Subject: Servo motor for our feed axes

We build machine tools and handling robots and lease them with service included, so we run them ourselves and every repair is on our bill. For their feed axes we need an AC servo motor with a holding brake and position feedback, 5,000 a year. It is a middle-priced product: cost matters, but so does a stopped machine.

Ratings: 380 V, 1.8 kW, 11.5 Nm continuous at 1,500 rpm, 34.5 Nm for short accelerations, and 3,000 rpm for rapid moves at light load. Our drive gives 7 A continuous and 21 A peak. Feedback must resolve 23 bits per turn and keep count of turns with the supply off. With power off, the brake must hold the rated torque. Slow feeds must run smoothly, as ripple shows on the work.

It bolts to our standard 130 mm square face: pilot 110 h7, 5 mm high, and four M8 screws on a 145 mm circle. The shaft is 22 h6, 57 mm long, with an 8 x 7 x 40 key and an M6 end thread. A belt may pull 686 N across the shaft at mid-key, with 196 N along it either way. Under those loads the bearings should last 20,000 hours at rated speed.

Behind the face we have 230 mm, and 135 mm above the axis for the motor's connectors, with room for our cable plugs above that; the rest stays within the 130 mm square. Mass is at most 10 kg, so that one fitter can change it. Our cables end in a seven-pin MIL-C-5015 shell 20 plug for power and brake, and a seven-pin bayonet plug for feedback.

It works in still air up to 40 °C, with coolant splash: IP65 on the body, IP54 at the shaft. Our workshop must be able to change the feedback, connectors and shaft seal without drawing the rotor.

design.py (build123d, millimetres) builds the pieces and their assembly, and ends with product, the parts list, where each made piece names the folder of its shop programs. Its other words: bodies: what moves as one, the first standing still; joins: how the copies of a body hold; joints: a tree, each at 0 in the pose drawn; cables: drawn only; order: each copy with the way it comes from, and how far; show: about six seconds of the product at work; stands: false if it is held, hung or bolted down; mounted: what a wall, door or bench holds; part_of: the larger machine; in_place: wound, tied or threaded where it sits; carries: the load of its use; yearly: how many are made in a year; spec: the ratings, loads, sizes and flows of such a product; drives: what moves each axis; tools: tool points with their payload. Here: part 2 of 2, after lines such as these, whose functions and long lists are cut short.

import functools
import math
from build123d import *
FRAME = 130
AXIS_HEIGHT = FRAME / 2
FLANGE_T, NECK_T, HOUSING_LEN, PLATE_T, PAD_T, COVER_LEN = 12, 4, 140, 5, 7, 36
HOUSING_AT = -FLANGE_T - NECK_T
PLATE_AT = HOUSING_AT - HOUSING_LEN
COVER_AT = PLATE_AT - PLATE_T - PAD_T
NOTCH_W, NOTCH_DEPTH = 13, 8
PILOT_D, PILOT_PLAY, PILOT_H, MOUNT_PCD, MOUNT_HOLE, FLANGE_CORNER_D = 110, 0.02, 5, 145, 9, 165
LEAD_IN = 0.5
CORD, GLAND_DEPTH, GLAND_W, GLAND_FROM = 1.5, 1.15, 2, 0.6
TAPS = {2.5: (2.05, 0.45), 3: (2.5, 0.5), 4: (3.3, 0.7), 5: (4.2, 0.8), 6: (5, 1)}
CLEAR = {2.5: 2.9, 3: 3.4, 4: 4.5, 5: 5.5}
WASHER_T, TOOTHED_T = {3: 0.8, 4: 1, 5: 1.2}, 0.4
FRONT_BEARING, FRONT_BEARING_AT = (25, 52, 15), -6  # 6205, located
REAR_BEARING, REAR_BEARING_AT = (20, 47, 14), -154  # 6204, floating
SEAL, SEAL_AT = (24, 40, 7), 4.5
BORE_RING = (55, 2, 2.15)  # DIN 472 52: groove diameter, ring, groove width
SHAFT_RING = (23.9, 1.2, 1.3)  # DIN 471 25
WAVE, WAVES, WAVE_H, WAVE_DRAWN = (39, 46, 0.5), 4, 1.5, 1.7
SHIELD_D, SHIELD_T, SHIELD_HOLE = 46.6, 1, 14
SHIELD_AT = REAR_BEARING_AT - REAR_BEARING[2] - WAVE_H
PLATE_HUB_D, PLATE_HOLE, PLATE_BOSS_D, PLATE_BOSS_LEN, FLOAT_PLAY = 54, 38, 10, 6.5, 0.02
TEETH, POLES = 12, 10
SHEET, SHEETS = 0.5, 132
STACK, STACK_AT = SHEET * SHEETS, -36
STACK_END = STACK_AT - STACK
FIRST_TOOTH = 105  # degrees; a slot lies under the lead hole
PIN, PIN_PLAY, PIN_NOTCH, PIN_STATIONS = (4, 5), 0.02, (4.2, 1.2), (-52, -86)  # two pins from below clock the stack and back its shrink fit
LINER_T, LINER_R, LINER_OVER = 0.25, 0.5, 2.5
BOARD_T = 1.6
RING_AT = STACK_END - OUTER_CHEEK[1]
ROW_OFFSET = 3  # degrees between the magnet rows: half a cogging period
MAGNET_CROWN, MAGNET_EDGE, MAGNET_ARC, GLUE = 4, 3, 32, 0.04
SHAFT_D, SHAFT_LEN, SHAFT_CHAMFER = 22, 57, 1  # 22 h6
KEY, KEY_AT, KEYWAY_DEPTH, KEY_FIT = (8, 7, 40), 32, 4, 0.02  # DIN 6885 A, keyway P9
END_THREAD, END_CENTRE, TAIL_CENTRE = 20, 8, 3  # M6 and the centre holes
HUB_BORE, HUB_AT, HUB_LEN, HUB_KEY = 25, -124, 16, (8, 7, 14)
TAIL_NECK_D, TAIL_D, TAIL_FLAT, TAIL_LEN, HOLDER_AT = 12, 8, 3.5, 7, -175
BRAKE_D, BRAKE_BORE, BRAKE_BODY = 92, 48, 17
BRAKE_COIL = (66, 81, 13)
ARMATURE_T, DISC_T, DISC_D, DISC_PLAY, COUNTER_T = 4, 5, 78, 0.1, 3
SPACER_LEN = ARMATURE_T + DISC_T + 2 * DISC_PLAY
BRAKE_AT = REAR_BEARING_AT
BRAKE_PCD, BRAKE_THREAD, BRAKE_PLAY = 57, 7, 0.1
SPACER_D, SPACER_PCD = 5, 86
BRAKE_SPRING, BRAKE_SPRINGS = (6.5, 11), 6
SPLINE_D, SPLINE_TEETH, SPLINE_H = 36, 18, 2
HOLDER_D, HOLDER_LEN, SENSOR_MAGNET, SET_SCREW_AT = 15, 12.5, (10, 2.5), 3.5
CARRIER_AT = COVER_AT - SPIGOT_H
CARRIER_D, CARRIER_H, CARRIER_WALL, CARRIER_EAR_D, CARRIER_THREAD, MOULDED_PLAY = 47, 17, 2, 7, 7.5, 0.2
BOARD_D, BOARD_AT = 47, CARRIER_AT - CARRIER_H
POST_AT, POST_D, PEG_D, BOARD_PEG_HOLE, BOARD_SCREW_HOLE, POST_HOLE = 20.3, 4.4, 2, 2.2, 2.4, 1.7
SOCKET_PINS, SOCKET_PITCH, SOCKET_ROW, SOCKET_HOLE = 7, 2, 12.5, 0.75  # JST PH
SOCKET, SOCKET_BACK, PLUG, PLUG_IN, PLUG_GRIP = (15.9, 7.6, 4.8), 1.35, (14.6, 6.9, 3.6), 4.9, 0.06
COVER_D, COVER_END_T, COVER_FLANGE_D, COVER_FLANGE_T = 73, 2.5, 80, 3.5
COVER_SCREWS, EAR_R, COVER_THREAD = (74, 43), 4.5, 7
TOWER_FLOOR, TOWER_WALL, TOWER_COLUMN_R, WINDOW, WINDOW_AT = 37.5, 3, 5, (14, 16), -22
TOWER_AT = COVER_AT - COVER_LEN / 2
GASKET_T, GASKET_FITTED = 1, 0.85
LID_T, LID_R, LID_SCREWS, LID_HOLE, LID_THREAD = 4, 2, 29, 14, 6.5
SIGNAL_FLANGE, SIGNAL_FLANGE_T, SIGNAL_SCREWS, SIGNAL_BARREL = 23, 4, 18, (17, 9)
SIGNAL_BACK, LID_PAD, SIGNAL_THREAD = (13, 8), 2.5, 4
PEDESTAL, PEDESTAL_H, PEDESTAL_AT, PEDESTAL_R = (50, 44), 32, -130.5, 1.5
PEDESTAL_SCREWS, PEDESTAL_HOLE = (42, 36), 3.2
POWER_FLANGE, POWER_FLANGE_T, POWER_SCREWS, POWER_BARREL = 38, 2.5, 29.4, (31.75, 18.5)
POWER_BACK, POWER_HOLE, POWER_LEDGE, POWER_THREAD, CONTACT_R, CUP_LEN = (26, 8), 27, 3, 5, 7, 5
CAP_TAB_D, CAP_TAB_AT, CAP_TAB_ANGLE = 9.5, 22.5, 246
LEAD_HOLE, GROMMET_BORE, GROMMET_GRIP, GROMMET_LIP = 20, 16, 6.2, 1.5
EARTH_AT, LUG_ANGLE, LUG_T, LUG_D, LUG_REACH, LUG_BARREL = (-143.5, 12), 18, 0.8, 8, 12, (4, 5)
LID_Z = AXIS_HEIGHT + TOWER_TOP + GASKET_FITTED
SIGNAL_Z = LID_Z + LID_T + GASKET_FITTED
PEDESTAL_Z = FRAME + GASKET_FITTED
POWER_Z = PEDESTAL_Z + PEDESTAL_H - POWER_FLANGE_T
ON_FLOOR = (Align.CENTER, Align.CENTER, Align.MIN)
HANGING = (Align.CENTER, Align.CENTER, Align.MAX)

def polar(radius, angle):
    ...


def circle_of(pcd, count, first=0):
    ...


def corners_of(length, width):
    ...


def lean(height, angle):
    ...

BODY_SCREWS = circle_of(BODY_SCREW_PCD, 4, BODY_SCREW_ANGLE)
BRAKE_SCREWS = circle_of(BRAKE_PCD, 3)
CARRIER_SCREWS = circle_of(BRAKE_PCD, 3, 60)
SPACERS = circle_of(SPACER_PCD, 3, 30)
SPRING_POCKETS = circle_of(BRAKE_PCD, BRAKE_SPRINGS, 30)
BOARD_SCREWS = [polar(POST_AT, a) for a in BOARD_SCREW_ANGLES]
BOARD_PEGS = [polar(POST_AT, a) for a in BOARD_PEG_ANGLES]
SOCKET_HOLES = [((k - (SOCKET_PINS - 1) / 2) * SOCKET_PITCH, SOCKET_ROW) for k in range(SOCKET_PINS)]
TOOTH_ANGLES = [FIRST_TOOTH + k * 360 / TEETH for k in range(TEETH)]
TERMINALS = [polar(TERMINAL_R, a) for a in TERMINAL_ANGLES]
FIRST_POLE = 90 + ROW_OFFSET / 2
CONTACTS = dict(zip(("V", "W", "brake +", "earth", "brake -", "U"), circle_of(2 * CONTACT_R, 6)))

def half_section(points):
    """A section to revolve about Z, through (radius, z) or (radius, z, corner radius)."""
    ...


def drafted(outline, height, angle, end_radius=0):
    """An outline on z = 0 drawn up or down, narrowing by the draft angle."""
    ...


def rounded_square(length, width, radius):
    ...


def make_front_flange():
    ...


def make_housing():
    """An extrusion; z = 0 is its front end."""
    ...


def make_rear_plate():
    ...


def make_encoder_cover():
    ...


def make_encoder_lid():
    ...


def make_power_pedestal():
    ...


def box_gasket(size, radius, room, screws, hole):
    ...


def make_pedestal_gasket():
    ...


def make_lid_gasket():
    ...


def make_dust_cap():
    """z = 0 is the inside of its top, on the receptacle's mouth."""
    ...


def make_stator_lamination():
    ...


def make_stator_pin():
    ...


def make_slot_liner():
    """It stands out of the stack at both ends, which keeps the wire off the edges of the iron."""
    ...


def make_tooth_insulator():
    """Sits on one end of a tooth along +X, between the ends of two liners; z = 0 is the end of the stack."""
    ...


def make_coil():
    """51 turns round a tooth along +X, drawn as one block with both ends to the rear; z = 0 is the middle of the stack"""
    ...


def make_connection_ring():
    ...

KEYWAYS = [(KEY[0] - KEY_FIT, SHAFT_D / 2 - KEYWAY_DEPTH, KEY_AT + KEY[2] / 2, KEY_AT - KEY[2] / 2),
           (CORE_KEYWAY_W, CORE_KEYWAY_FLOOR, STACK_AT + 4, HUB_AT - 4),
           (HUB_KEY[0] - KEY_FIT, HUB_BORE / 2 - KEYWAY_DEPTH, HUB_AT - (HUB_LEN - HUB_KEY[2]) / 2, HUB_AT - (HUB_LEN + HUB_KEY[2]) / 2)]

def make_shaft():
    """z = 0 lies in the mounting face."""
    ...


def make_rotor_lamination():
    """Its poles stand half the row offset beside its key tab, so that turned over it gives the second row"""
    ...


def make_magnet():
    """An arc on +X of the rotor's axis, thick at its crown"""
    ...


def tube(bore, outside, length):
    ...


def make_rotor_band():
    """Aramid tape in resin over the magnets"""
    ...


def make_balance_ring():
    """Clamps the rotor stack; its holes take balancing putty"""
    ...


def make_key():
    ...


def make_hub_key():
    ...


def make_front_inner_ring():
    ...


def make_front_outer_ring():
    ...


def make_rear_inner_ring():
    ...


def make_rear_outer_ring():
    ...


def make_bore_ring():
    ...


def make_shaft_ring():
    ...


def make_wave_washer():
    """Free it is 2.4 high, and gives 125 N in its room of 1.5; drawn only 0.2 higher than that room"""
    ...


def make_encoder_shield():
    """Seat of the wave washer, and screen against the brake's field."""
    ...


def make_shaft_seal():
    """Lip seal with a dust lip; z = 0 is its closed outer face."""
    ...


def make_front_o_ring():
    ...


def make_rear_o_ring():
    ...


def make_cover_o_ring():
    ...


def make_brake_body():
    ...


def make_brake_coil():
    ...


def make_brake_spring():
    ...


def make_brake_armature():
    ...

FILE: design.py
def spline_outline(play=0):
    with BuildSketch() as teeth:
        Circle(SPLINE_D / 2 + play)
        with PolarLocations(SPLINE_D / 2 + SPLINE_H / 4, SPLINE_TEETH):
            Trapezoid(4.4 + 2 * play, 1.5 * SPLINE_H + 2 * play, 65, rotation=-90)
    return teeth.sketch


def make_brake_disc():
    with BuildPart() as disc:
        Cylinder(DISC_D / 2, DISC_T, align=ON_FLOOR)
        extrude(spline_outline(0.05), DISC_T, mode=Mode.SUBTRACT)
    return disc.part


def make_brake_hub():
    with BuildPart() as hub:
        extrude(spline_outline(), HUB_LEN - 4, dir=(0, 0, -1))
        Cylinder(SPLINE_D / 2 - 0.5, HUB_LEN, align=HANGING)
        r = HUB_BORE / 2
        revolve(half_section([(0, 0), (r + LEAD_IN, 0), (r, -LEAD_IN), (r, -HUB_LEN), (0, -HUB_LEN)]), Axis.Z, mode=Mode.SUBTRACT)
        Box(HUB_KEY[0], r + HUB_KEY[1] - KEYWAY_DEPTH + 0.3, HUB_LEN, align=(Align.CENTER, Align.MIN, Align.MAX), mode=Mode.SUBTRACT)
    return hub.part


def make_brake_spacer():
    return tube(3.1, SPACER_D, SPACER_LEN)


def make_brake_plate():
    with BuildPart() as plate:
        with BuildSketch():
            Circle(DISC_D / 2 + 1)
            with PolarLocations(SPACER_PCD / 2 - 3, 3, 30):
                SlotCenterToCenter(6, 9)
            Circle(BRAKE_BORE / 2 + 2, mode=Mode.SUBTRACT)
        extrude(amount=COUNTER_T)
        with Locations((0, 0, COUNTER_T)), Locations(*SPACERS):
            CounterSinkHole(1.6, 3.35, counter_sink_angle=90)
    return plate.part


def make_brake_plate_screw():
    with BuildPart() as screw:
        revolve(half_section([(0, 0), (3.35, 0), (1.5, -1.85), (1.5, -16), (0, -16)]), Axis.Z)
        with BuildSketch():
            RegularPolygon(1, 6, major_radius=False)
        extrude(amount=-1.3, mode=Mode.SUBTRACT)
    return screw.part


# ================================================================ encoder
def make_magnet_holder():
    """z = 0 is its face on the shaft's shoulder."""
    pocket, floor = SENSOR_MAGNET[0] / 2 + GLUE, SENSOR_MAGNET[1] - HOLDER_LEN
    with BuildPart() as holder:
        Cylinder(HOLDER_D / 2, HOLDER_LEN, align=HANGING)
        chamfer(holder.edges().filter_by(GeomType.CIRCLE), LEAD_IN)
        CounterSinkHole(TAIL_D / 2, TAIL_D / 2 + LEAD_IN, TAIL_LEN + 1, 90)
        revolve(half_section([(0, -HOLDER_LEN), (pocket + 0.3, -HOLDER_LEN), (pocket, 0.3 - HOLDER_LEN), (pocket, floor), (0, floor)]), Axis.Z, mode=Mode.SUBTRACT)
        with Locations(Pos(Z=-SET_SCREW_AT) * Rot(X=-90)):
            Cylinder(3 / 2, HOLDER_D, align=ON_FLOOR, mode=Mode.SUBTRACT)
    return holder.part


def make_encoder_magnet():
    with BuildPart() as magnet:
        Cylinder(SENSOR_MAGNET[0] / 2, SENSOR_MAGNET[1], align=ON_FLOOR)
        chamfer(magnet.edges().filter_by(GeomType.CIRCLE), 0.2)
    return magnet.part


def make_encoder_carrier():
    """z = 0 is its face on the rear plate, with the pilot above it."""
    r, wall, pilot, taper = CARRIER_D / 2, CARRIER_WALL, (PLATE_HOLE - MOULDED_PLAY) / 2, lean(CARRIER_H, 0.7)
    with BuildSketch() as ear:
        with Locations((BRAKE_PCD / 2 - 2, 0)):
            SlotCenterToCenter(4, CARRIER_EAR_D)
        Circle(r - 1, mode=Mode.SUBTRACT)
    with BuildPart() as carrier:
        revolve(half_section([(r, 0), (r - taper, -CARRIER_H), (r - wall + taper, -CARRIER_H), (r - wall, -wall, 0.8), (pilot - wall + 0.1, -wall),
                              (pilot - wall, 0), (pilot - wall + 0.1, wall), (pilot - 0.4, wall), (pilot, wall - 0.4), (pilot, 0)]), Axis.Z)
        with PolarLocations(0, 3, 60):
            add(drafted(ear.sketch, -wall, 2))
        with Locations((0, 0, -CARRIER_H)):
            with Locations(*BOARD_SCREWS, *BOARD_PEGS):
                Cone(POST_D / 2, POST_D / 2 + taper, CARRIER_H - 1, align=ON_FLOOR)
            with Locations(*BOARD_PEGS):
                Cone(PEG_D / 2 - 0.2, PEG_D / 2, BOARD_T + 0.6, align=HANGING)
            with Locations(*BOARD_SCREWS):
                Cone(POST_HOLE / 2 + 0.05, POST_HOLE / 2 - 0.03, 6, align=ON_FLOOR, mode=Mode.SUBTRACT)
        with Locations(*CARRIER_SCREWS):
            Hole(CLEAR[3] / 2)
    return carrier.part


def make_encoder_board():
    """Its parts face the magnet; the socket is on the underside."""
    with BuildPart() as board:
        with BuildSketch():
            Circle(BOARD_D / 2)
            for places, hole in ((BOARD_SCREWS, BOARD_SCREW_HOLE), (BOARD_PEGS, BOARD_PEG_HOLE), (SOCKET_HOLES, SOCKET_HOLE)):
                with Locations(*places):
                    Circle(hole / 2, mode=Mode.SUBTRACT)
        extrude(amount=BOARD_T)
    return board.part


def plug_outline(grip=0):
    """The plug's nose with its two key ribs, across its way in."""
    with BuildSketch() as nose:
        Rectangle(PLUG[0] - grip, PLUG[2])
        with Locations((0, PLUG[2] / 2)), GridLocations(PLUG[0] - 4, 1, 2, 1):
            Rectangle(1, 0.6)
    return nose.sketch


def make_encoder_socket():
    """Side entry, mouth toward +Y; z = 0 is the board's face and y = 0 the row of pins."""
    mouth = Plane((0, SOCKET[1] - SOCKET_BACK, -SOCKET[2] / 2), x_dir=(1, 0, 0), z_dir=(0, -1, 0))
    with BuildPart() as socket:
        with Locations((0, -SOCKET_BACK)):
            Box(*SOCKET, align=(Align.CENTER, Align.MIN, Align.MAX))
        extrude(mouth * plug_outline(PLUG_GRIP), PLUG_IN, mode=Mode.SUBTRACT)
        with GridLocations(SOCKET_PITCH, 1, SOCKET_PINS, 1):
            Cylinder(0.3, 3.2, align=ON_FLOOR)
    return socket.part


def make_encoder_plug():
    with BuildPart() as plug:
        extrude(Plane.XZ * plug_outline(), -PLUG[1])
        with Locations((0, PLUG[1])):
            Box(SOCKET[0], 0.8, PLUG[2] + 0.8, align=(Align.CENTER, Align.MAX, Align.CENTER))
    return plug.part


# ================================================================ receptacles; z = 0 is the underside of the flange
def receptacle(flange, thickness, screws, hole, barrel, back, contact_r, pin, cup):
    with BuildPart() as shell:
        extrude(rounded_square(flange, flange, (flange - screws) / 2), thickness)
        Cylinder(barrel[0] / 2, thickness + barrel[1], align=ON_FLOOR)
        chamfer(shell.edges().group_by(Axis.Z)[-1], LEAD_IN)
        Cylinder(back[0] / 2, back[1], align=HANGING)
        with GridLocations(screws, screws, 2, 2):
            Hole(hole / 2)
        # Mouth with its key, seven pins and their solder cups
        bore, deep = 0.41 * barrel[0], 0.8 * barrel[1]
        with Locations((0, 0, thickness + barrel[1] - deep)):
            Cylinder(bore, deep, align=ON_FLOOR, mode=Mode.SUBTRACT)
            with Locations((bore, 0)):
                Box(2, 2, deep - 1, align=ON_FLOOR)
            with Locations((0, 0), *circle_of(2 * contact_r, 6)):
                Cylinder(pin / 2, deep - 2.5, align=ON_FLOOR)
        with Locations((0, 0, -back[1])), Locations((0, 0), *circle_of(2 * contact_r, 6)):
            Cylinder(0.8 * pin, cup, align=HANGING)
    return shell.part


def make_power_receptacle():
    return receptacle(POWER_FLANGE, POWER_FLANGE_T, POWER_SCREWS, 3.2, POWER_BARREL, POWER_BACK, CONTACT_R, 2.4, CUP_LEN)


def make_encoder_receptacle():
    return receptacle(SIGNAL_FLANGE, SIGNAL_FLANGE_T, SIGNAL_SCREWS, 2.7, SIGNAL_BARREL, SIGNAL_BACK, 3.5, 1, CUP_LEN)


def receptacle_gasket(flange, screws, hole, opening):
    with BuildSketch() as room:
        Circle(opening / 2)
    return box_gasket((flange, flange), (flange - screws) / 2, room.sketch, (screws, screws), hole)


def make_power_seal():
    return receptacle_gasket(POWER_FLANGE, POWER_SCREWS, 3.2, POWER_HOLE)


def make_encoder_seal():
    return receptacle_gasket(SIGNAL_FLANGE, SIGNAL_SCREWS, 2.7, LID_HOLE)


def make_earth_lug():
    """A ring terminal with its crimp barrel along +X"""
    with BuildPart() as lug:
        with BuildSketch():
            Circle(LUG_D / 2)
            Rectangle(LUG_REACH - 1, LUG_BARREL[0] - 1, align=(Align.MIN, Align.CENTER))
            Circle(4.3 / 2, mode=Mode.SUBTRACT)
        extrude(amount=LUG_T)
        with Locations(Pos(LUG_REACH, 0, LUG_BARREL[0] / 2 + 0.1) * Rot(Y=90)):
            Cylinder(LUG_BARREL[0] / 2, LUG_BARREL[1], align=HANGING)
    return lug.part


def make_grommet():
    """Lines the lead hole; z = 0 is the top of the housing"""
    bore, r, lip, low = GROMMET_BORE / 2, LEAD_HOLE / 2, LEAD_HOLE / 2 + GROMMET_LIP, -GROMMET_GRIP - GROMMET_LIP
    with BuildPart() as grommet:
        revolve(half_section([(bore, GROMMET_LIP, 1.2), (lip, GROMMET_LIP, 1), (lip, 0), (r, 0), (r, -GROMMET_GRIP), (lip, -GROMMET_GRIP), (lip, low, 1), (bore, low, 1.2)]), Axis.Z)
    return grommet.part


# ================================================================ screws; z = 0 is the face that bears on the work
def shank(size, length):
    return [(0, -length), (0.38 * size, -length), (size / 2, 0.12 * size - length), (size / 2, 0)]


def washer_rim(head, thickness):
    """A captive lock washer under the head."""
    return [(head / 2 + 0.15, 0), (head / 2 + 0.15, thickness - 0.2), (head / 2 - 0.2, thickness)] if thickness else []


def cap_screw(size, length, head, key, washer=0):
    with BuildPart() as screw:
        revolve(half_section([*shank(size, length - washer), *washer_rim(head, washer), (head / 2, washer + 0.2 * bool(washer)), (head / 2, washer + size, 0.1 * size), (0, washer + size)]), Axis.Z)
        with BuildSketch(Plane.XY.offset(washer + size)):
            RegularPolygon(key / 2, 6, major_radius=False)
        extrude(amount=-0.55 * size, mode=Mode.SUBTRACT)
    return screw.part


def pan_screw(size, length, head, height, washer=0):
    top = washer + height
    with BuildPart() as screw:
        revolve(half_section([*shank(size, length - washer), *washer_rim(head, washer), (head / 2, washer + 0.2 * bool(washer)), (head / 2, top, 0.55 * height), (0, top)]), Axis.Z)
        with Locations((0, 0, top)), PolarLocations(0, 2, 0, 180):
            Box(0.5 * head, 0.12 * head, 0.6 * height, align=HANGING, mode=Mode.SUBTRACT)
    return screw.part


def make_front_screw():
    return cap_screw(5, 20, 8.5, 4, WASHER_T[5])


def make_rear_screw():
    return cap_screw(5, 16, 8.5, 4, WASHER_T[5])


def make_brake_screw():
    return cap_screw(4, 25, 7, 3, WASHER_T[4])


def make_cover_screw():
    return pan_screw(3, 10, 5.6, 2.4, WASHER_T[3])


def make_earth_screw():
    return pan_screw(4, 8, 8, 3.1, WASHER_T[4])


def make_pedestal_screw():
    return pan_screw(3, 40, 5.6, 2.4, TOOTHED_T)


def make_power_screw():
    return pan_screw(3, 8, 5.6, 2.4, TOOTHED_T)


def make_carrier_screw():
    return pan_screw(3, 8, 5.6, 2.4, WASHER_T[3])


def make_receptacle_screw():
    return pan_screw(2.5, 8, 5, 2.1)


def make_board_screw():
    return pan_screw(2.2, 6.5, 4.2, 1.8)


def make_lid_screw():
    with BuildPart() as screw:
        revolve(half_section([*shank(2.5, 10), (2.35, 0), (2.35, 0.25), (1.9, 0.9, 1.5), (1, 1.4), (0, 1.4)]), Axis.Z)
        with BuildSketch(Plane.XY.offset(1.4)):
            RegularPolygon(0.75, 6, major_radius=False)
        extrude(amount=-1, mode=Mode.SUBTRACT)
    return screw.part


def make_set_screw():
    with BuildPart() as screw:
        revolve(half_section([*shank(3, 4), (0, 0)]), Axis.Z)
        with BuildSketch():
            RegularPolygon(0.75, 6, major_radius=False)
        extrude(amount=-1.6, mode=Mode.SUBTRACT)
    return screw.part


# ================================================================ assembly
def on_axis(station, place=(0, 0), turn=0):
    """A piece's Z along the shaft; place is (across, up) from the axis."""
    return Pos(station, 0, AXIS_HEIGHT) * Location(Plane.YZ) * Pos(*place) * Rot(Z=turn)


def facing_rear(station, place=(0, 0), turn=0):
    return on_axis(station, place, turn) * Rot(X=180)


def on_top(station, height, place=(0, 0)):
    return Pos(station + place[0], place[1], height)


if __name__ == "__main__":
    stator_lamination, stator_pin, rotor_lamination, magnet = make_stator_lamination(), make_stator_pin(), make_rotor_lamination(), make_magnet()
    liner, insulator, coil, balance_ring, shaft_ring = make_slot_liner(), make_tooth_insulator(), make_coil(), make_balance_ring(), make_shaft_ring()
    brake_spring, brake_spacer, brake_plate_screw = make_brake_spring(), make_brake_spacer(), make_brake_plate_screw()
    front_screw, rear_screw, brake_screw, cover_screw, pedestal_screw = make_front_screw(), make_rear_screw(), make_brake_screw(), make_cover_screw(), make_pedestal_screw()
    power_screw, carrier_screw, receptacle_screw, board_screw, lid_screw = make_power_screw(), make_carrier_screw(), make_receptacle_screw(), make_board_screw(), make_lid_screw()
    gland, front_ring_at, rear_ring_at = GLAND_FROM + GLAND_W / 2, FRONT_BEARING_AT - FRONT_BEARING[2], REAR_BEARING_AT - REAR_BEARING[2]
    armature_at, squeeze = BRAKE_AT + BRAKE_BODY, (GASKET_T + GASKET_FITTED) / 2
    assembly = Compound(children=[
        on_axis(HOUSING_AT) * make_housing(),  # Housing-1
        on_axis(0) * make_front_flange(),  # Front flange-1
        on_axis(PLATE_AT) * make_rear_plate(),  # Rear plate-1
        on_axis(COVER_AT) * make_encoder_cover(),  # Encoder cover-1
        *[on_axis(STACK_AT - (k + 1) * SHEET, turn=FIRST_TOOTH) * stator_lamination for k in range(SHEETS)],  # Stator lamination
        *[Pos(at, 0, 0) * stator_pin for at in PIN_STATIONS],  # Stator pin
        *[on_axis(STACK_END - LINER_OVER, turn=a + 180 / TEETH) * liner for a in TOOTH_ANGLES],  # Slot liner
        *[on_axis(STACK_AT, turn=a) * insulator for a in TOOTH_ANGLES],  # Tooth insulator
        *[facing_rear(STACK_END, turn=a) * insulator for a in TOOTH_ANGLES],  # Tooth insulator
        *[on_axis(STACK_AT - STACK / 2, turn=a) * coil for a in TOOTH_ANGLES],  # Coil
        on_axis(RING_AT - BOARD_T) * make_connection_ring(),  # Connection ring-1
        on_axis(0) * make_shaft(),  # Shaft-1
        *[on_axis(STACK_AT - (k + 1) * SHEET) * rotor_lamination for k in range(SHEETS // 2)],  # Rotor lamination
        *[on_axis(STACK_AT - k * SHEET) * Rot(Y=180) * rotor_lamination for k in range(SHEETS // 2, SHEETS)],  # Rotor lamination
        *[on_axis(STACK_AT - STACK / 4, turn=FIRST_POLE + k * 360 / POLES) * magnet for k in range(POLES)],  # Magnet
        *[on_axis(STACK_END + STACK / 4, turn=FIRST_POLE - ROW_OFFSET + k * 360 / POLES) * magnet for k in range(POLES)],  # Magnet
        on_axis(STACK_END) * make_rotor_band(),  # Rotor band-1
        on_axis(STACK_AT) * balance_ring,  # Balance ring-1
        facing_rear(STACK_END) * balance_ring,  # Balance ring-2
        on_axis(KEY_AT, (0, KEYWAYS[0][1])) * make_key(),  # Key-1
        on_axis(HUB_AT - HUB_LEN / 2, (0, KEYWAYS[2][1])) * make_hub_key(),  # Hub key-1
        on_axis(front_ring_at) * make_front_inner_ring(),  # Front inner ring-1
        on_axis(front_ring_at) * make_front_outer_ring(),  # Front outer ring-1
        on_axis(rear_ring_at) * make_rear_inner_ring(),  # Rear inner ring-1
        on_axis(rear_ring_at) * make_rear_outer_ring(),  # Rear outer ring-1
        on_axis(front_ring_at - BORE_RING[1]) * make_bore_ring(),  # Bore ring-1
        on_axis(FRONT_BEARING_AT) * shaft_ring,  # Shaft ring-1
        on_axis(HUB_AT - HUB_LEN - SHAFT_RING[1]) * shaft_ring,  # Shaft ring-2
        on_axis(SHIELD_AT + (WAVE_H - WAVE_DRAWN) / 2) * make_wave_washer(),  # Wave washer-1
        on_axis(SHIELD_AT - SHIELD_T) * make_encoder_shield(),  # Encoder shield-1
        on_axis(SEAL_AT) * make_shaft_seal(),  # Shaft seal-1
        on_axis(HOUSING_AT - gland) * make_front_o_ring(),  # Front O-ring-1
        on_axis(PLATE_AT + gland) * make_rear_o_ring(),  # Rear O-ring-1
        on_axis(COVER_AT - gland) * make_cover_o_ring(),  # Cover O-ring-1
        on_axis(BRAKE_AT) * make_brake_body(),  # Brake body-1
        on_axis(armature_at - BRAKE_COIL[2]) * make_brake_coil(),  # Brake coil-1
        *[on_axis(armature_at - BRAKE_SPRING[1], p) * brake_spring for p in SPRING_POCKETS],  # Brake spring
        on_axis(armature_at) * make_brake_armature(),  # Brake armature-1
        on_axis(armature_at + ARMATURE_T + DISC_PLAY) * make_brake_disc(),  # Brake disc-1
        on_axis(HUB_AT) * make_brake_hub(),  # Brake hub-1
        *[on_axis(armature_at, p) * brake_spacer for p in SPACERS],  # Brake spacer
        on_axis(armature_at + SPACER_LEN) * make_brake_plate(),  # Brake plate-1
        *[on_axis(armature_at + SPACER_LEN + COUNTER_T, p) * brake_plate_screw for p in SPACERS],  # Brake plate screw
        on_axis(HOLDER_AT) * make_magnet_holder(),  # Magnet holder-1
        on_axis(HOLDER_AT - HOLDER_LEN) * make_encoder_magnet(),  # Encoder magnet-1
        on_top(HOLDER_AT - SET_SCREW_AT, AXIS_HEIGHT + TAIL_FLAT + 4) * make_set_screw(),  # Set screw-1
        on_axis(CARRIER_AT) * make_encoder_carrier(),  # Encoder carrier-1
        on_axis(BOARD_AT - BOARD_T) * make_encoder_board(),  # Encoder board-1
        on_axis(BOARD_AT - BOARD_T, (0, SOCKET_ROW)) * make_encoder_socket(),  # Encoder socket-1
        on_axis(BOARD_AT - BOARD_T - SOCKET[2] / 2, (0, SOCKET_ROW + SOCKET[1] - SOCKET_BACK - PLUG_IN)) * make_encoder_plug(),  # Encoder plug-1
        on_top(TOWER_AT, LID_Z - squeeze) * make_lid_gasket(),  # Lid gasket-1
        on_top(TOWER_AT, LID_Z) * make_encoder_lid(),  # Encoder lid-1
        on_top(TOWER_AT, SIGNAL_Z - squeeze) * make_encoder_seal(),  # Encoder seal-1
        on_top(TOWER_AT, SIGNAL_Z) * make_encoder_receptacle(),  # Encoder receptacle-1
        on_top(PEDESTAL_AT, PEDESTAL_Z - squeeze) * make_pedestal_gasket(),  # Pedestal gasket-1
        on_top(PEDESTAL_AT, PEDESTAL_Z) * make_power_pedestal(),  # Power pedestal-1
        on_top(PEDESTAL_AT, POWER_Z - squeeze) * make_power_seal(),  # Power seal-1
        on_top(PEDESTAL_AT, POWER_Z) * make_power_receptacle(),  # Power receptacle-1
        on_top(PEDESTAL_AT, POWER_Z + POWER_FLANGE_T + POWER_BARREL[1]) * Rot(Z=CAP_TAB_ANGLE) * make_dust_cap(),  # Dust cap-1
        on_top(PEDESTAL_AT, FRAME) * make_grommet(),  # Grommet-1
        on_top(0, FRAME, EARTH_AT) * Rot(Z=LUG_ANGLE) * make_earth_lug(),  # Earth lug-1
        on_top(0, FRAME + LUG_T, EARTH_AT) * make_earth_screw(),  # Earth screw-1
        *[on_axis(-NOTCH_DEPTH, p) * front_screw for p in BODY_SCREWS],  # Front screw
        *[facing_rear(PLATE_AT - PLATE_T, p) * rear_screw for p in BODY_SCREWS],  # Rear screw
        *[facing_rear(CARRIER_AT, p) * brake_screw for p in BRAKE_SCREWS],  # Brake screw
        *[facing_rear(COVER_AT - COVER_FLANGE_T, p) * cover_screw for p in corners_of(*COVER_SCREWS)],  # Cover screw
        *[facing_rear(CARRIER_AT - CARRIER_WALL, p) * carrier_screw for p in CARRIER_SCREWS],  # Carrier screw
        *[on_top(PEDESTAL_AT, POWER_Z + POWER_FLANGE_T, p) * power_screw for p in corners_of(POWER_SCREWS, POWER_SCREWS)],  # Power screw
        *[facing_rear(BOARD_AT - BOARD_T, p) * board_screw for p in BOARD_SCREWS],  # Board screw
        *[on_top(TOWER_AT, LID_Z + LID_T, p) * lid_screw for p in corners_of(LID_SCREWS, LID_SCREWS)],  # Lid screw
        *[on_top(TOWER_AT, SIGNAL_Z + SIGNAL_FLANGE_T, p) * receptacle_screw for p in corners_of(SIGNAL_SCREWS, SIGNAL_SCREWS)],  # Receptacle screw
        *[on_top(PEDESTAL_AT, PEDESTAL_Z + PEDESTAL_H, p) * pedestal_screw for p in corners_of(*PEDESTAL_SCREWS)],  # Pedestal screw
    ])


# ================================================================ product
def made(folder, material, finish, **more):
    return {"folder": folder, "material": material, "finish": finish, **more}


def bought(name, material, finish, grams, **more):
    return {"bought": name, "material": material, "finish": finish, "grams": grams, **more}


def sems(head, size, length, grams, toothed=False, more=""):
    """A screw with a captive washer; a toothed one bites through the paint and earths what it holds."""
    washer, thickness = ("toothed", TOOTHED_T) if toothed else ("spring", WASHER_T[size])
    thread = {"male": True, "d": size, "pitch": TAPS[size][1], "from": [0, 0, 0], "to": [0, 0, thickness - length]}
    return bought(f"sems {head} screw M{size}x{length} with captive {washer} washer{more}", "bolt steel 23MnB4", "zinc steel", grams, threads=[thread])


def copies(piece, count, first=1):
    return [f"{piece}-{k}" for k in range(first, first + count)]


def put(names, way, travel):
    return {"put": [names] if isinstance(names, str) else names, "from": way, "travel": travel}


def spot(station, across, up):
    return [station, across, AXIS_HEIGHT + up]


FRONT, REAR, UP, DOWN = [1, 0, 0], [-1, 0, 0], [0, 0, 1], [0, 0, -1]


def round_axis(station, radius, angle, turn, forward=0):
    """A point of a lead that runs round the axis (turn = 1 or -1) and along it."""
    return spot(station, *polar(radius, angle)), [forward, *polar(turn, angle + 90)]


def in_box(radius, angle, height, rise=0):
    """A point of a lead that coils clockwise under the power receptacle."""
    x, y = polar(radius, angle)
    return [PEDESTAL_AT + x, y, height], [*polar(1, angle - 90), rise]


def in_grommet(along, across):
    return [PEDESTAL_AT + along, across, FRAME - 3], UP


def cup(name):
    """The end of a solder cup under the power receptacle."""
    return [PEDESTAL_AT + CONTACTS[name][0], CONTACTS[name][1], POWER_Z - POWER_BACK[1] - CUP_LEN], UP


def lead(diameter, colour, *points):
    return {"d": diameter, "finish": f"{colour} plastic", "through": [["stator", *point] for point in points]}


def phase_lead(phase, colour, side, radius, apex, *entry):
    """From the connection ring in a bight beside the brake, which lets the receptacle be lifted for soldering."""
    face = RING_AT - BOARD_T
    near, far = face - 9.5, face - 24.5
    return lead(2.2, colour, (spot(face, *TERMINALS["UVW".index(phase)]), REAR), round_axis(near, radius, 90 + side * (apex - 9), side),
                (spot((near + far) / 2, *polar(radius, 90 + side * apex)), REAR), round_axis(far, radius, 90 + side * (apex - 9), -side), *entry, cup(phase))


def brake_lead(name, colour, side):
    """From the underside of the brake loosely round it."""
    start = 270 - side * 4
    return lead(1.5, colour, (spot(BRAKE_LEAD_AT, *polar(BRAKE_D / 2, start)), [0, *polar(1, start)]),
                *[round_axis(BRAKE_LEAD_AT - back, radius, 90 + side * angle, -side) for back, radius, angle in ((1, 53, 168), (4, 56, 130), (6, 57, 90), (6, 56, 50), (6, 52, 14))],
                round_axis(BRAKE_LEAD_AT - 1, 50, 90 + side * 3, -side * 0.3, 1), in_grommet(-4.5, -side * 1.5), cup(name))


def earth_lead():
    """From the lug round the inside of the pedestal."""
    x, y = polar(LUG_REACH, LUG_ANGLE)
    low = FRAME + LUG_BARREL[0] / 2
    return lead(2.2, "#9ab520", ([EARTH_AT[0] + x, EARTH_AT[1] + y, low], [*polar(1, LUG_ANGLE), 0]),
                *[in_box(16, angle, low + 1) for angle in (45, -45)], in_box(12.5, -115, low + 1.5, 0.6), cup("earth"))


def encoder_lead():
    """Seven twisted wires from the plug once round the board, which lets lid and cover be lifted, and up through the window."""
    station = BOARD_AT - BOARD_T - SOCKET[2] / 2
    return lead(2.4, "grey", (spot(station, 0, SOCKET_ROW + SOCKET[1] - SOCKET_BACK - PLUG_IN + PLUG[1]), UP),
                *[round_axis(station + ahead, 30, angle, -1) for ahead, angle in ((0, 68), (0, 0), (2, -80), (4, -170), (6, -255))],
                (spot(TOWER_AT - 2, 0, TOWER_FLOOR + 2), UP), ([TOWER_AT, 0, SIGNAL_Z - SIGNAL_BACK[1] - CUP_LEN], UP))


BLACK, STEEL, RACE = "#38393b paint", "mild steel S235", "bearing steel 100Cr6"
FRONT_BEARING_NAME, REAR_BEARING_NAME = "sealed deep-groove ball bearing 6205-2RS C3, 25x52x15", "sealed deep-groove ball bearing 6204-2RS C3, 20x47x14"
BRAKE = "spring-applied holding brake 24 V 21 W, 16 Nm, 92 x 30"
STATOR_SHEETS, ROTOR_SHEETS, COILS, MAGNETS = copies("Stator lamination", SHEETS), copies("Rotor lamination", SHEETS), copies("Coil", TEETH), copies("Magnet", 2 * POLES)
BRAKE_PARTS = ["Brake body-1", "Brake coil-1", "Brake armature-1", "Brake plate-1", "Brake disc-1", "Brake hub-1",
               *copies("Brake spring", BRAKE_SPRINGS), *copies("Brake spacer", 3), *copies("Brake plate screw", 3)]
MAGNET_ANGLES = [FIRST_POLE - row * ROW_OFFSET + k * 360 / POLES for row in (0, 1) for k in range(POLES)]
BRAKE_LEAD_AT = BRAKE_AT + BRAKE_BODY - 4

product = {
    "name": "AC servo motor 130 frame, 380 V 1.8 kW, with brake and 23-bit encoder",
    "yearly": 5000,
    "pieces": {
        "Housing": made("housing", "aluminium 6063-T6", "#2f3133 paint"),
        "Front flange": made("front_flange", "aluminium A380", BLACK),
        "Rear plate": made("rear_plate", "aluminium A380", BLACK),
        "Encoder cover": made("encoder_cover", "aluminium A380", BLACK),
        "Encoder lid": made("encoder_lid", "aluminium A380", BLACK),
        "Power pedestal": made("power_pedestal", "aluminium A380", BLACK),
        "Pedestal gasket": made("pedestal_gasket", "rubber NBR", "black rubber"),
        "Lid gasket": made("lid_gasket", "rubber NBR", "black rubber"),
        "Dust cap": made("dust_cap", "TPE", "#2d2f33 plastic"),
        "Stator lamination": made("stator_lamination", "electrical steel M400-50A", "steel"),
        "Slot liner": made("slot_liner", "PET", "#e8e0c8 plastic"),  # class F polyester laminate (DMD)
        "Tooth insulator": made("tooth_insulator", "PA6-GF30 V0", "#e0d2a8 plastic"),
        "Connection ring": made("connection_ring", "FR4", "green plastic"),
        "Shaft": made("shaft", "steel C45", "steel", threads=[{"male": False, "d": 6, "pitch": TAPS[6][1], "from": [0, 0, SHAFT_LEN], "to": [0, 0, SHAFT_LEN - END_THREAD]}]),
        "Rotor lamination": made("rotor_lamination", "electrical steel M400-50A", "steel"),
        "Balance ring": made("balance_ring", "aluminium 6061-T6", "aluminium"),
        "Magnet holder": made("magnet_holder", "brass C360", "brass"),
        "Encoder shield": made("encoder_shield", "steel DC01", "zinc steel"),
        "Encoder carrier": made("encoder_carrier", "PBT-GF30", "black plastic"),
        "Encoder board": made("encoder_board", "FR4", "green plastic"),
        "Coil": bought("enamelled copper wire 1.06 mm class H, 51 turns wound on the tooth", "copper", "copper", 74),
        "Magnet": bought("NdFeB arc magnet N42SH, nickel plated, 33 x 19 x 4", "NdFeB", "nickel", 16.9),
        "Rotor band": bought("aramid tape 0.15 mm, two layers wound on in epoxy", "aramid fabric", "#d8c060 plastic", 6, flexible=True),  # flexible only until it is cured
        "Stator pin": bought("parallel pin 4 h8 x 5", "steel C45", "blackened steel", 0.5),
        "Encoder magnet": {"bought": "MAGNET 10x2.5"},  # magnetised across its diameter
        "Key": bought("parallel key DIN 6885 A 8x7x40", "steel C45", "steel", 17),
        "Hub key": bought("parallel key DIN 6885 A 8x7x14", "steel C45", "steel", 5),
        "Front inner ring": bought(FRONT_BEARING_NAME, RACE, "steel", 62),
        "Front outer ring": bought(FRONT_BEARING_NAME, RACE, "steel", 66),
        "Rear inner ring": bought(REAR_BEARING_NAME, RACE, "steel", 50),
        "Rear outer ring": bought(REAR_BEARING_NAME, RACE, "steel", 56),
        "Bore ring": bought("circlip DIN 472 52x2", "spring steel", "blackened steel", 8, flexible=True),
        "Shaft ring": bought("circlip DIN 471 25x1.2", "spring steel", "blackened steel", 2, flexible=True),
        "Wave washer": bought("wave spring washer 39x46x0.5 for bearing 6204, 2.4 high free, 125 N at 1.5", "spring steel", "blackened steel", 2, flexible=True),
        "Shaft seal": bought("rotary shaft lip seal TC 24x40x7 NBR", "rubber NBR", "black rubber", 8),
        "Front O-ring": bought("O-ring 120x1.5 NBR", "rubber NBR", "black rubber", 0.8),
        "Rear O-ring": bought("O-ring 117x1.5 NBR", "rubber NBR", "black rubber", 0.8),
        "Cover O-ring": bought("O-ring 65x1.5 NBR", "rubber NBR", "black rubber", 0.5),
        "Brake body": bought(BRAKE, STEEL, "zinc steel", 445, threads=[{"male": False, "d": 4, "pitch": 0.7, "from": [*p, 0], "to": [*p, BRAKE_THREAD]} for p in BRAKE_SCREWS]),
        "Brake coil": bought(BRAKE, "copper", "copper", 115),
        "Brake spring": bought(BRAKE, "spring steel", "steel", 1),
        "Brake armature": bought(BRAKE, STEEL, "zinc steel", 149),
        "Brake disc": bought(BRAKE, "phenolic laminate", "#4a4036 plastic", 38),
        "Brake hub": bought(BRAKE, "sintered steel", "blackened steel", 61),
        "Brake spacer": bought(BRAKE, STEEL, "zinc steel", 1),
        "Brake plate": bought(BRAKE, STEEL, "zinc steel", 71),
        "Brake plate screw": bought(BRAKE, STEEL, "blackened steel", 1),
        "Encoder socket": bought("JST S7B-PH-K socket, 7 pins, 2 A", "PA6", "white plastic", 0.5),
        "Encoder plug": bought("JST PHR-7 keyed plug, 7 pins, 2 A", "PA6", "white plastic", 0.4),
        "Power receptacle": bought("power connector MS3102A20-15P, 7 pins, 500 V 23 A", "aluminium A380", "#26282a paint", 42),
        "Encoder receptacle": bought("encoder connector, bayonet, 7 pins, 30 V 3 A", "zinc", "nickel", 18),

        "Power seal": bought("flange gasket for shell 20 receptacle, 1 mm NBR", "rubber NBR", "black rubber", 1),
        "Encoder seal": bought("flange gasket 23 x 23, 1 mm NBR", "rubber NBR", "black rubber", 0.4),
        "Grommet": bought("open grommet for a 20 hole in a 6 wall, bore 16, NBR", "rubber NBR", "black rubber", 1.5),
        "Earth lug": bought("earth ring terminal M4, 1.5 mm2, tinned", "copper", "tin", 1),
        "Front screw": sems("socket cap", 5, 20, 5.3),
        "Rear screw": sems("socket cap", 5, 16, 4.7),
        "Brake screw": sems("socket cap", 4, 25, 3.7),
        "Cover screw": sems("pan head", 3, 10, 1),
        "Earth screw": sems("pan head", 4, 8, 2.1),
        "Pedestal screw": sems("pan head", 3, 40, 2.4, True, " and sealing patch"),  # the patch shuts threads that run through the housing's wall
        "Power screw": sems("pan head", 3, 8, 0.8, True),
        "Carrier screw": sems("pan head", 3, 8, 0.9),
        "Receptacle screw": {"bought": "ISO7045 M2.5x8"},  # with threadlocker
        "Lid screw": {"bought": "ISO7380 M2.5x10"},  # with threadlocker
        "Board screw": {"bought": "TAPPING 2.2x6.5"},
        "Set screw": {"bought": "ISO4026 M3x4"},  # with threadlocker
    },
    "bodies": {
        "stator": ["Housing-1"],
        "rotor": ["Shaft-1", *ROTOR_SHEETS, *MAGNETS, "Rotor band-1", "Balance ring-1", "Balance ring-2", "Key-1", "Hub key-1", "Front inner ring-1", "Rear inner ring-1",
                  "Shaft ring-1", "Shaft ring-2", "Brake hub-1", "Brake disc-1", "Magnet holder-1", "Encoder magnet-1", "Set screw-1"],
    },
    "joins": [
        *[[a, b, "weld"] for a, b in zip(STATOR_SHEETS, STATOR_SHEETS[1:])],  # laser seams in the notches of the stack's back
        *[[sheet, "Housing-1", "press"] for sheet in STATOR_SHEETS],  # shrunk in; the fit still grips when the housing is hot
        *[[pin_name, "Housing-1", "glue"] for pin_name in copies("Stator pin", 2)],  # retaining compound, which also seals the holes
        # Dipped in varnish, coils, insulators and liners set into one block
        *[[COILS[k % TEETH], f"Tooth insulator-{k + 1}", "tie"] for k in range(2 * TEETH)],
        *[[coil_name, "Connection ring-1", "solder"] for coil_name in COILS],
        ["Balance ring-1", "Shaft-1", "press"], ["Balance ring-2", "Shaft-1", "press"],
        *[[sheet, "Shaft-1", "glue"] for sheet in ROTOR_SHEETS],  # retaining compound takes up the play of the key tab
        *[[name, ROTOR_SHEETS[SHEETS // 4 + k // POLES * SHEETS // 2], "glue"] for k, name in enumerate(MAGNETS)],
        *[["Rotor band-1", name, "tie"] for name in MAGNETS],
        ["Key-1", "Shaft-1", "press"], ["Hub key-1", "Shaft-1", "press"],
        ["Front inner ring-1", "Shaft-1", "press"], ["Rear inner ring-1", "Shaft-1", "press"], ["Front outer ring-1", "Front flange-1", "press"],
        ["Bore ring-1", "Front flange-1", "snap"], ["Shaft ring-1", "Shaft-1", "snap"], ["Shaft ring-2", "Shaft-1", "snap"],
        ["Shaft seal-1", "Front flange-1", "press"], ["Grommet-1", "Housing-1", "snap"], ["Encoder magnet-1", "Magnet holder-1", "glue"],
        ["Encoder socket-1", "Encoder board-1", "solder"], ["Encoder plug-1", "Encoder socket-1", "press"], ["Dust cap-1", "Power receptacle-1", "press"],
    ],
    "joints": [{"name": "shaft", "type": "hinge", "on": "stator", "moves": "rotor", "at": spot(0, 0, 0), "axis": FRONT}],
    # 204 turns a phase: at working heat 11.5 Nm on 6.5 A and 34.5 Nm on 21 A; cold, 3,000 rpm induces 360 V
    "drives": [{"joint": "shaft", "by": ["Coil-1", "Magnet-1"], "rated": 11.5, "peak": 34.5, "speed": 18000, "brake": True}],
    "tools": [{"on": "Shaft-1", "at": spot(KEY_AT, 0, 0), "payload_kg": 70}],
    # Supply, all from the servo drive in its own cabinet, which holds the fuses and the overload cut-out:
    #   U, V, W   380 V, 7 A, 21 A peak: power receptacle (23 A a pin), three leads of 1.5 mm2, connection ring, twelve coils in star
    #   earth     power receptacle, lead of 1.5 mm2, ring lug on the housing; bare joint faces earth the end shields, toothed washers the pedestal and receptacle
    #   brake     24 V, 0.9 A from the drive's brake output: power receptacle, two leads of 0.5 mm2, brake coil
    #   encoder   5 V, 0.1 A, 3.6 V battery in the cable for counting turns, RS-485 pair and screen: encoder receptacle, seven wires, plug, encoder board
    #   stop      the drive's stop circuit cuts U, V, W and the 24 V; the springs then apply the brake
    "cables": [
        phase_lead("U", "red", 1, 54, 32, in_grommet(-0.5, -4.5)),
        phase_lead("W", "blue", -1, 54, 32, in_grommet(-0.5, 4.5)),
        phase_lead("V", "white", -1, 49.5, 30, round_axis(PEDESTAL_AT - 1, 49.5, 83, 0.8, 0.7), in_grommet(4, 0)),
        earth_lead(),
        brake_lead("brake +", "red", -1),
        brake_lead("brake -", "black", 1),
        encoder_lead(),
    ],
    "order": [
        {"group": "wound stator", "steps": [
            {"put": STATOR_SHEETS[:1]},
            *[put(sheet, REAR, 2) for sheet in STATOR_SHEETS[1:]],
            put(copies("Slot liner", TEETH), REAR, STACK + 10),
            put(copies("Tooth insulator", TEETH), FRONT, 10),
            put(copies("Tooth insulator", TEETH, TEETH + 1), REAR, 10),
            {"put": COILS, "in_place": "wound"},
            put("Connection ring-1", REAR, 10)]},
        {"group": "rotor core", "steps": [{"put": ROTOR_SHEETS[:1]}, *[put(sheet, REAR, 2) for sheet in ROTOR_SHEETS[1:]]]},
        {"group": "rotor pack", "steps": [
            {"put": ["Shaft-1"]},
            put("Balance ring-1", REAR, 160),
            put("@rotor core", REAR, 152),
            put("Balance ring-2", REAR, 90),
            *[put(name, [0, *polar(1, a)], 10) for name, a in zip(MAGNETS, MAGNET_ANGLES)],
            {"put": ["Rotor band-1"], "in_place": "wound"},
            put("Hub key-1", UP, 10)]},
        {"group": "front end", "steps": [
            {"put": ["Front flange-1"]},
            put(["Front inner ring-1", "Front outer ring-1"], REAR, 25),
            put("Bore ring-1", REAR, 10),
            put("Front O-ring-1", REAR, 15)]},
        {"group": "rear end", "steps": [
            {"put": ["Rear plate-1"]},
            put("Encoder shield-1", FRONT, 25),
            put("Wave washer-1", FRONT, 25),
            put("Rear O-ring-1", FRONT, 10),
            put("Cover O-ring-1", REAR, 10)]},
        {"group": "sensor", "steps": [{"put": ["Encoder board-1"]}, put("Encoder socket-1", REAR, 8)]},
        {"group": "frame", "steps": [
            {"put": ["Housing-1"]},
            put(copies("Stator pin", 2), DOWN, 8),
            put("@wound stator", FRONT, 110),  # into the housing at 150 C
            put("Grommet-1", UP, 10)]},
        {"put": ["@rotor pack"]},  # the nest carries the shaft, so that no press force passes through a bearing's balls
        put("@front end", FRONT, 90),  # by a sleeve on the inner ring, with the end of the rear journal on the anvil
        put("Shaft ring-1", FRONT, 70),
        put("Shaft seal-1", FRONT, 65),
        put("@frame", REAR, 175),  # on a guide, against the pull of the magnets
        put(copies("Front screw", 4), FRONT, 30),
        put(BRAKE_PARTS, REAR, 65),
        put("Shaft ring-2", REAR, 45),
        put(["Rear inner ring-1", "Rear outer ring-1"], REAR, 32),  # by a sleeve on the inner ring, with the shaft's drive end on the anvil
        put("@rear end", REAR, 35),
        put(copies("Rear screw", 4), REAR, 25),
        put(copies("Brake screw", 3), REAR, 30),  # the applied brake turns with the shaft until its threads meet the holes
        put("Magnet holder-1", REAR, 12),
        put("Set screw-1", UP, 8),
        put("Encoder magnet-1", REAR, 5),
        put("Encoder carrier-1", REAR, 20),
        put(copies("Carrier screw", 3), REAR, 25),
        put("@sensor", REAR, 10),
        put(copies("Board screw", 2), REAR, 10),
        put("Encoder plug-1", UP, 8),
        put("Encoder cover-1", REAR, 35),
        put(copies("Cover screw", 4), REAR, 15),
        put("Lid gasket-1", UP, 5),
        put("Encoder lid-1", UP, 10),
        put(copies("Lid screw", 4), UP, 15),
        put("Encoder seal-1", UP, 5),
        put("Encoder receptacle-1", UP, 18),
        put(copies("Receptacle screw", 4), UP, 15),
        put("Earth lug-1", UP, 5),
        put("Earth screw-1", UP, 10),
        put("Pedestal gasket-1", UP, 10),
        put("Power pedestal-1", UP, 12),
        put("Power seal-1", UP, 8),
        put("Power receptacle-1", UP, 20),
        put(copies("Power screw", 4), UP, 12),
        put(copies("Pedestal screw", 4), UP, 42),  # after the receptacle, whose corners their washers overhang
        put("Key-1", UP, 10),
        put("Dust cap-1", UP, 18),
    ],
    "show": [
        {"move": {"shaft": 90}, "seconds": 0.6},
        {"move": {"shaft": 180}, "seconds": 0.6},
        {"move": {"shaft": 1440}, "seconds": 2.6, "steady": True},
        {"move": {"shaft": 1260}, "seconds": 0.6},
        {"move": {"shaft": 0}, "seconds": 2},
    ],
    "stands": False,
    "mounted": ["Front flange-1"],
    "part_of": "feed axis of a machine tool or robot",
    "carries": [{"on": ["Shaft-1"], "newtons": 686}, {"on": ["Shaft-1"], "newtons": 196, "way": REAR}],
    "spec": {
        "size": [SHAFT_LEN + 204, FRAME, None],
        "grams": 8100,
        "mates": [["Front flange-1", f"PCD {MOUNT_PCD}"], ["Shaft-1", "M6"]],
        "volts": 380,
        "watts": 1800,
        "ip": 54,  # at the shaft; the body is IP65
        "loads": [{"joint": "shaft", "newton_metres": 34.5}, {"on": "Shaft-1", "newtons": 686, "way": [0, 0, -1], "at": spot(KEY_AT, 0, 0)}],
    },
}
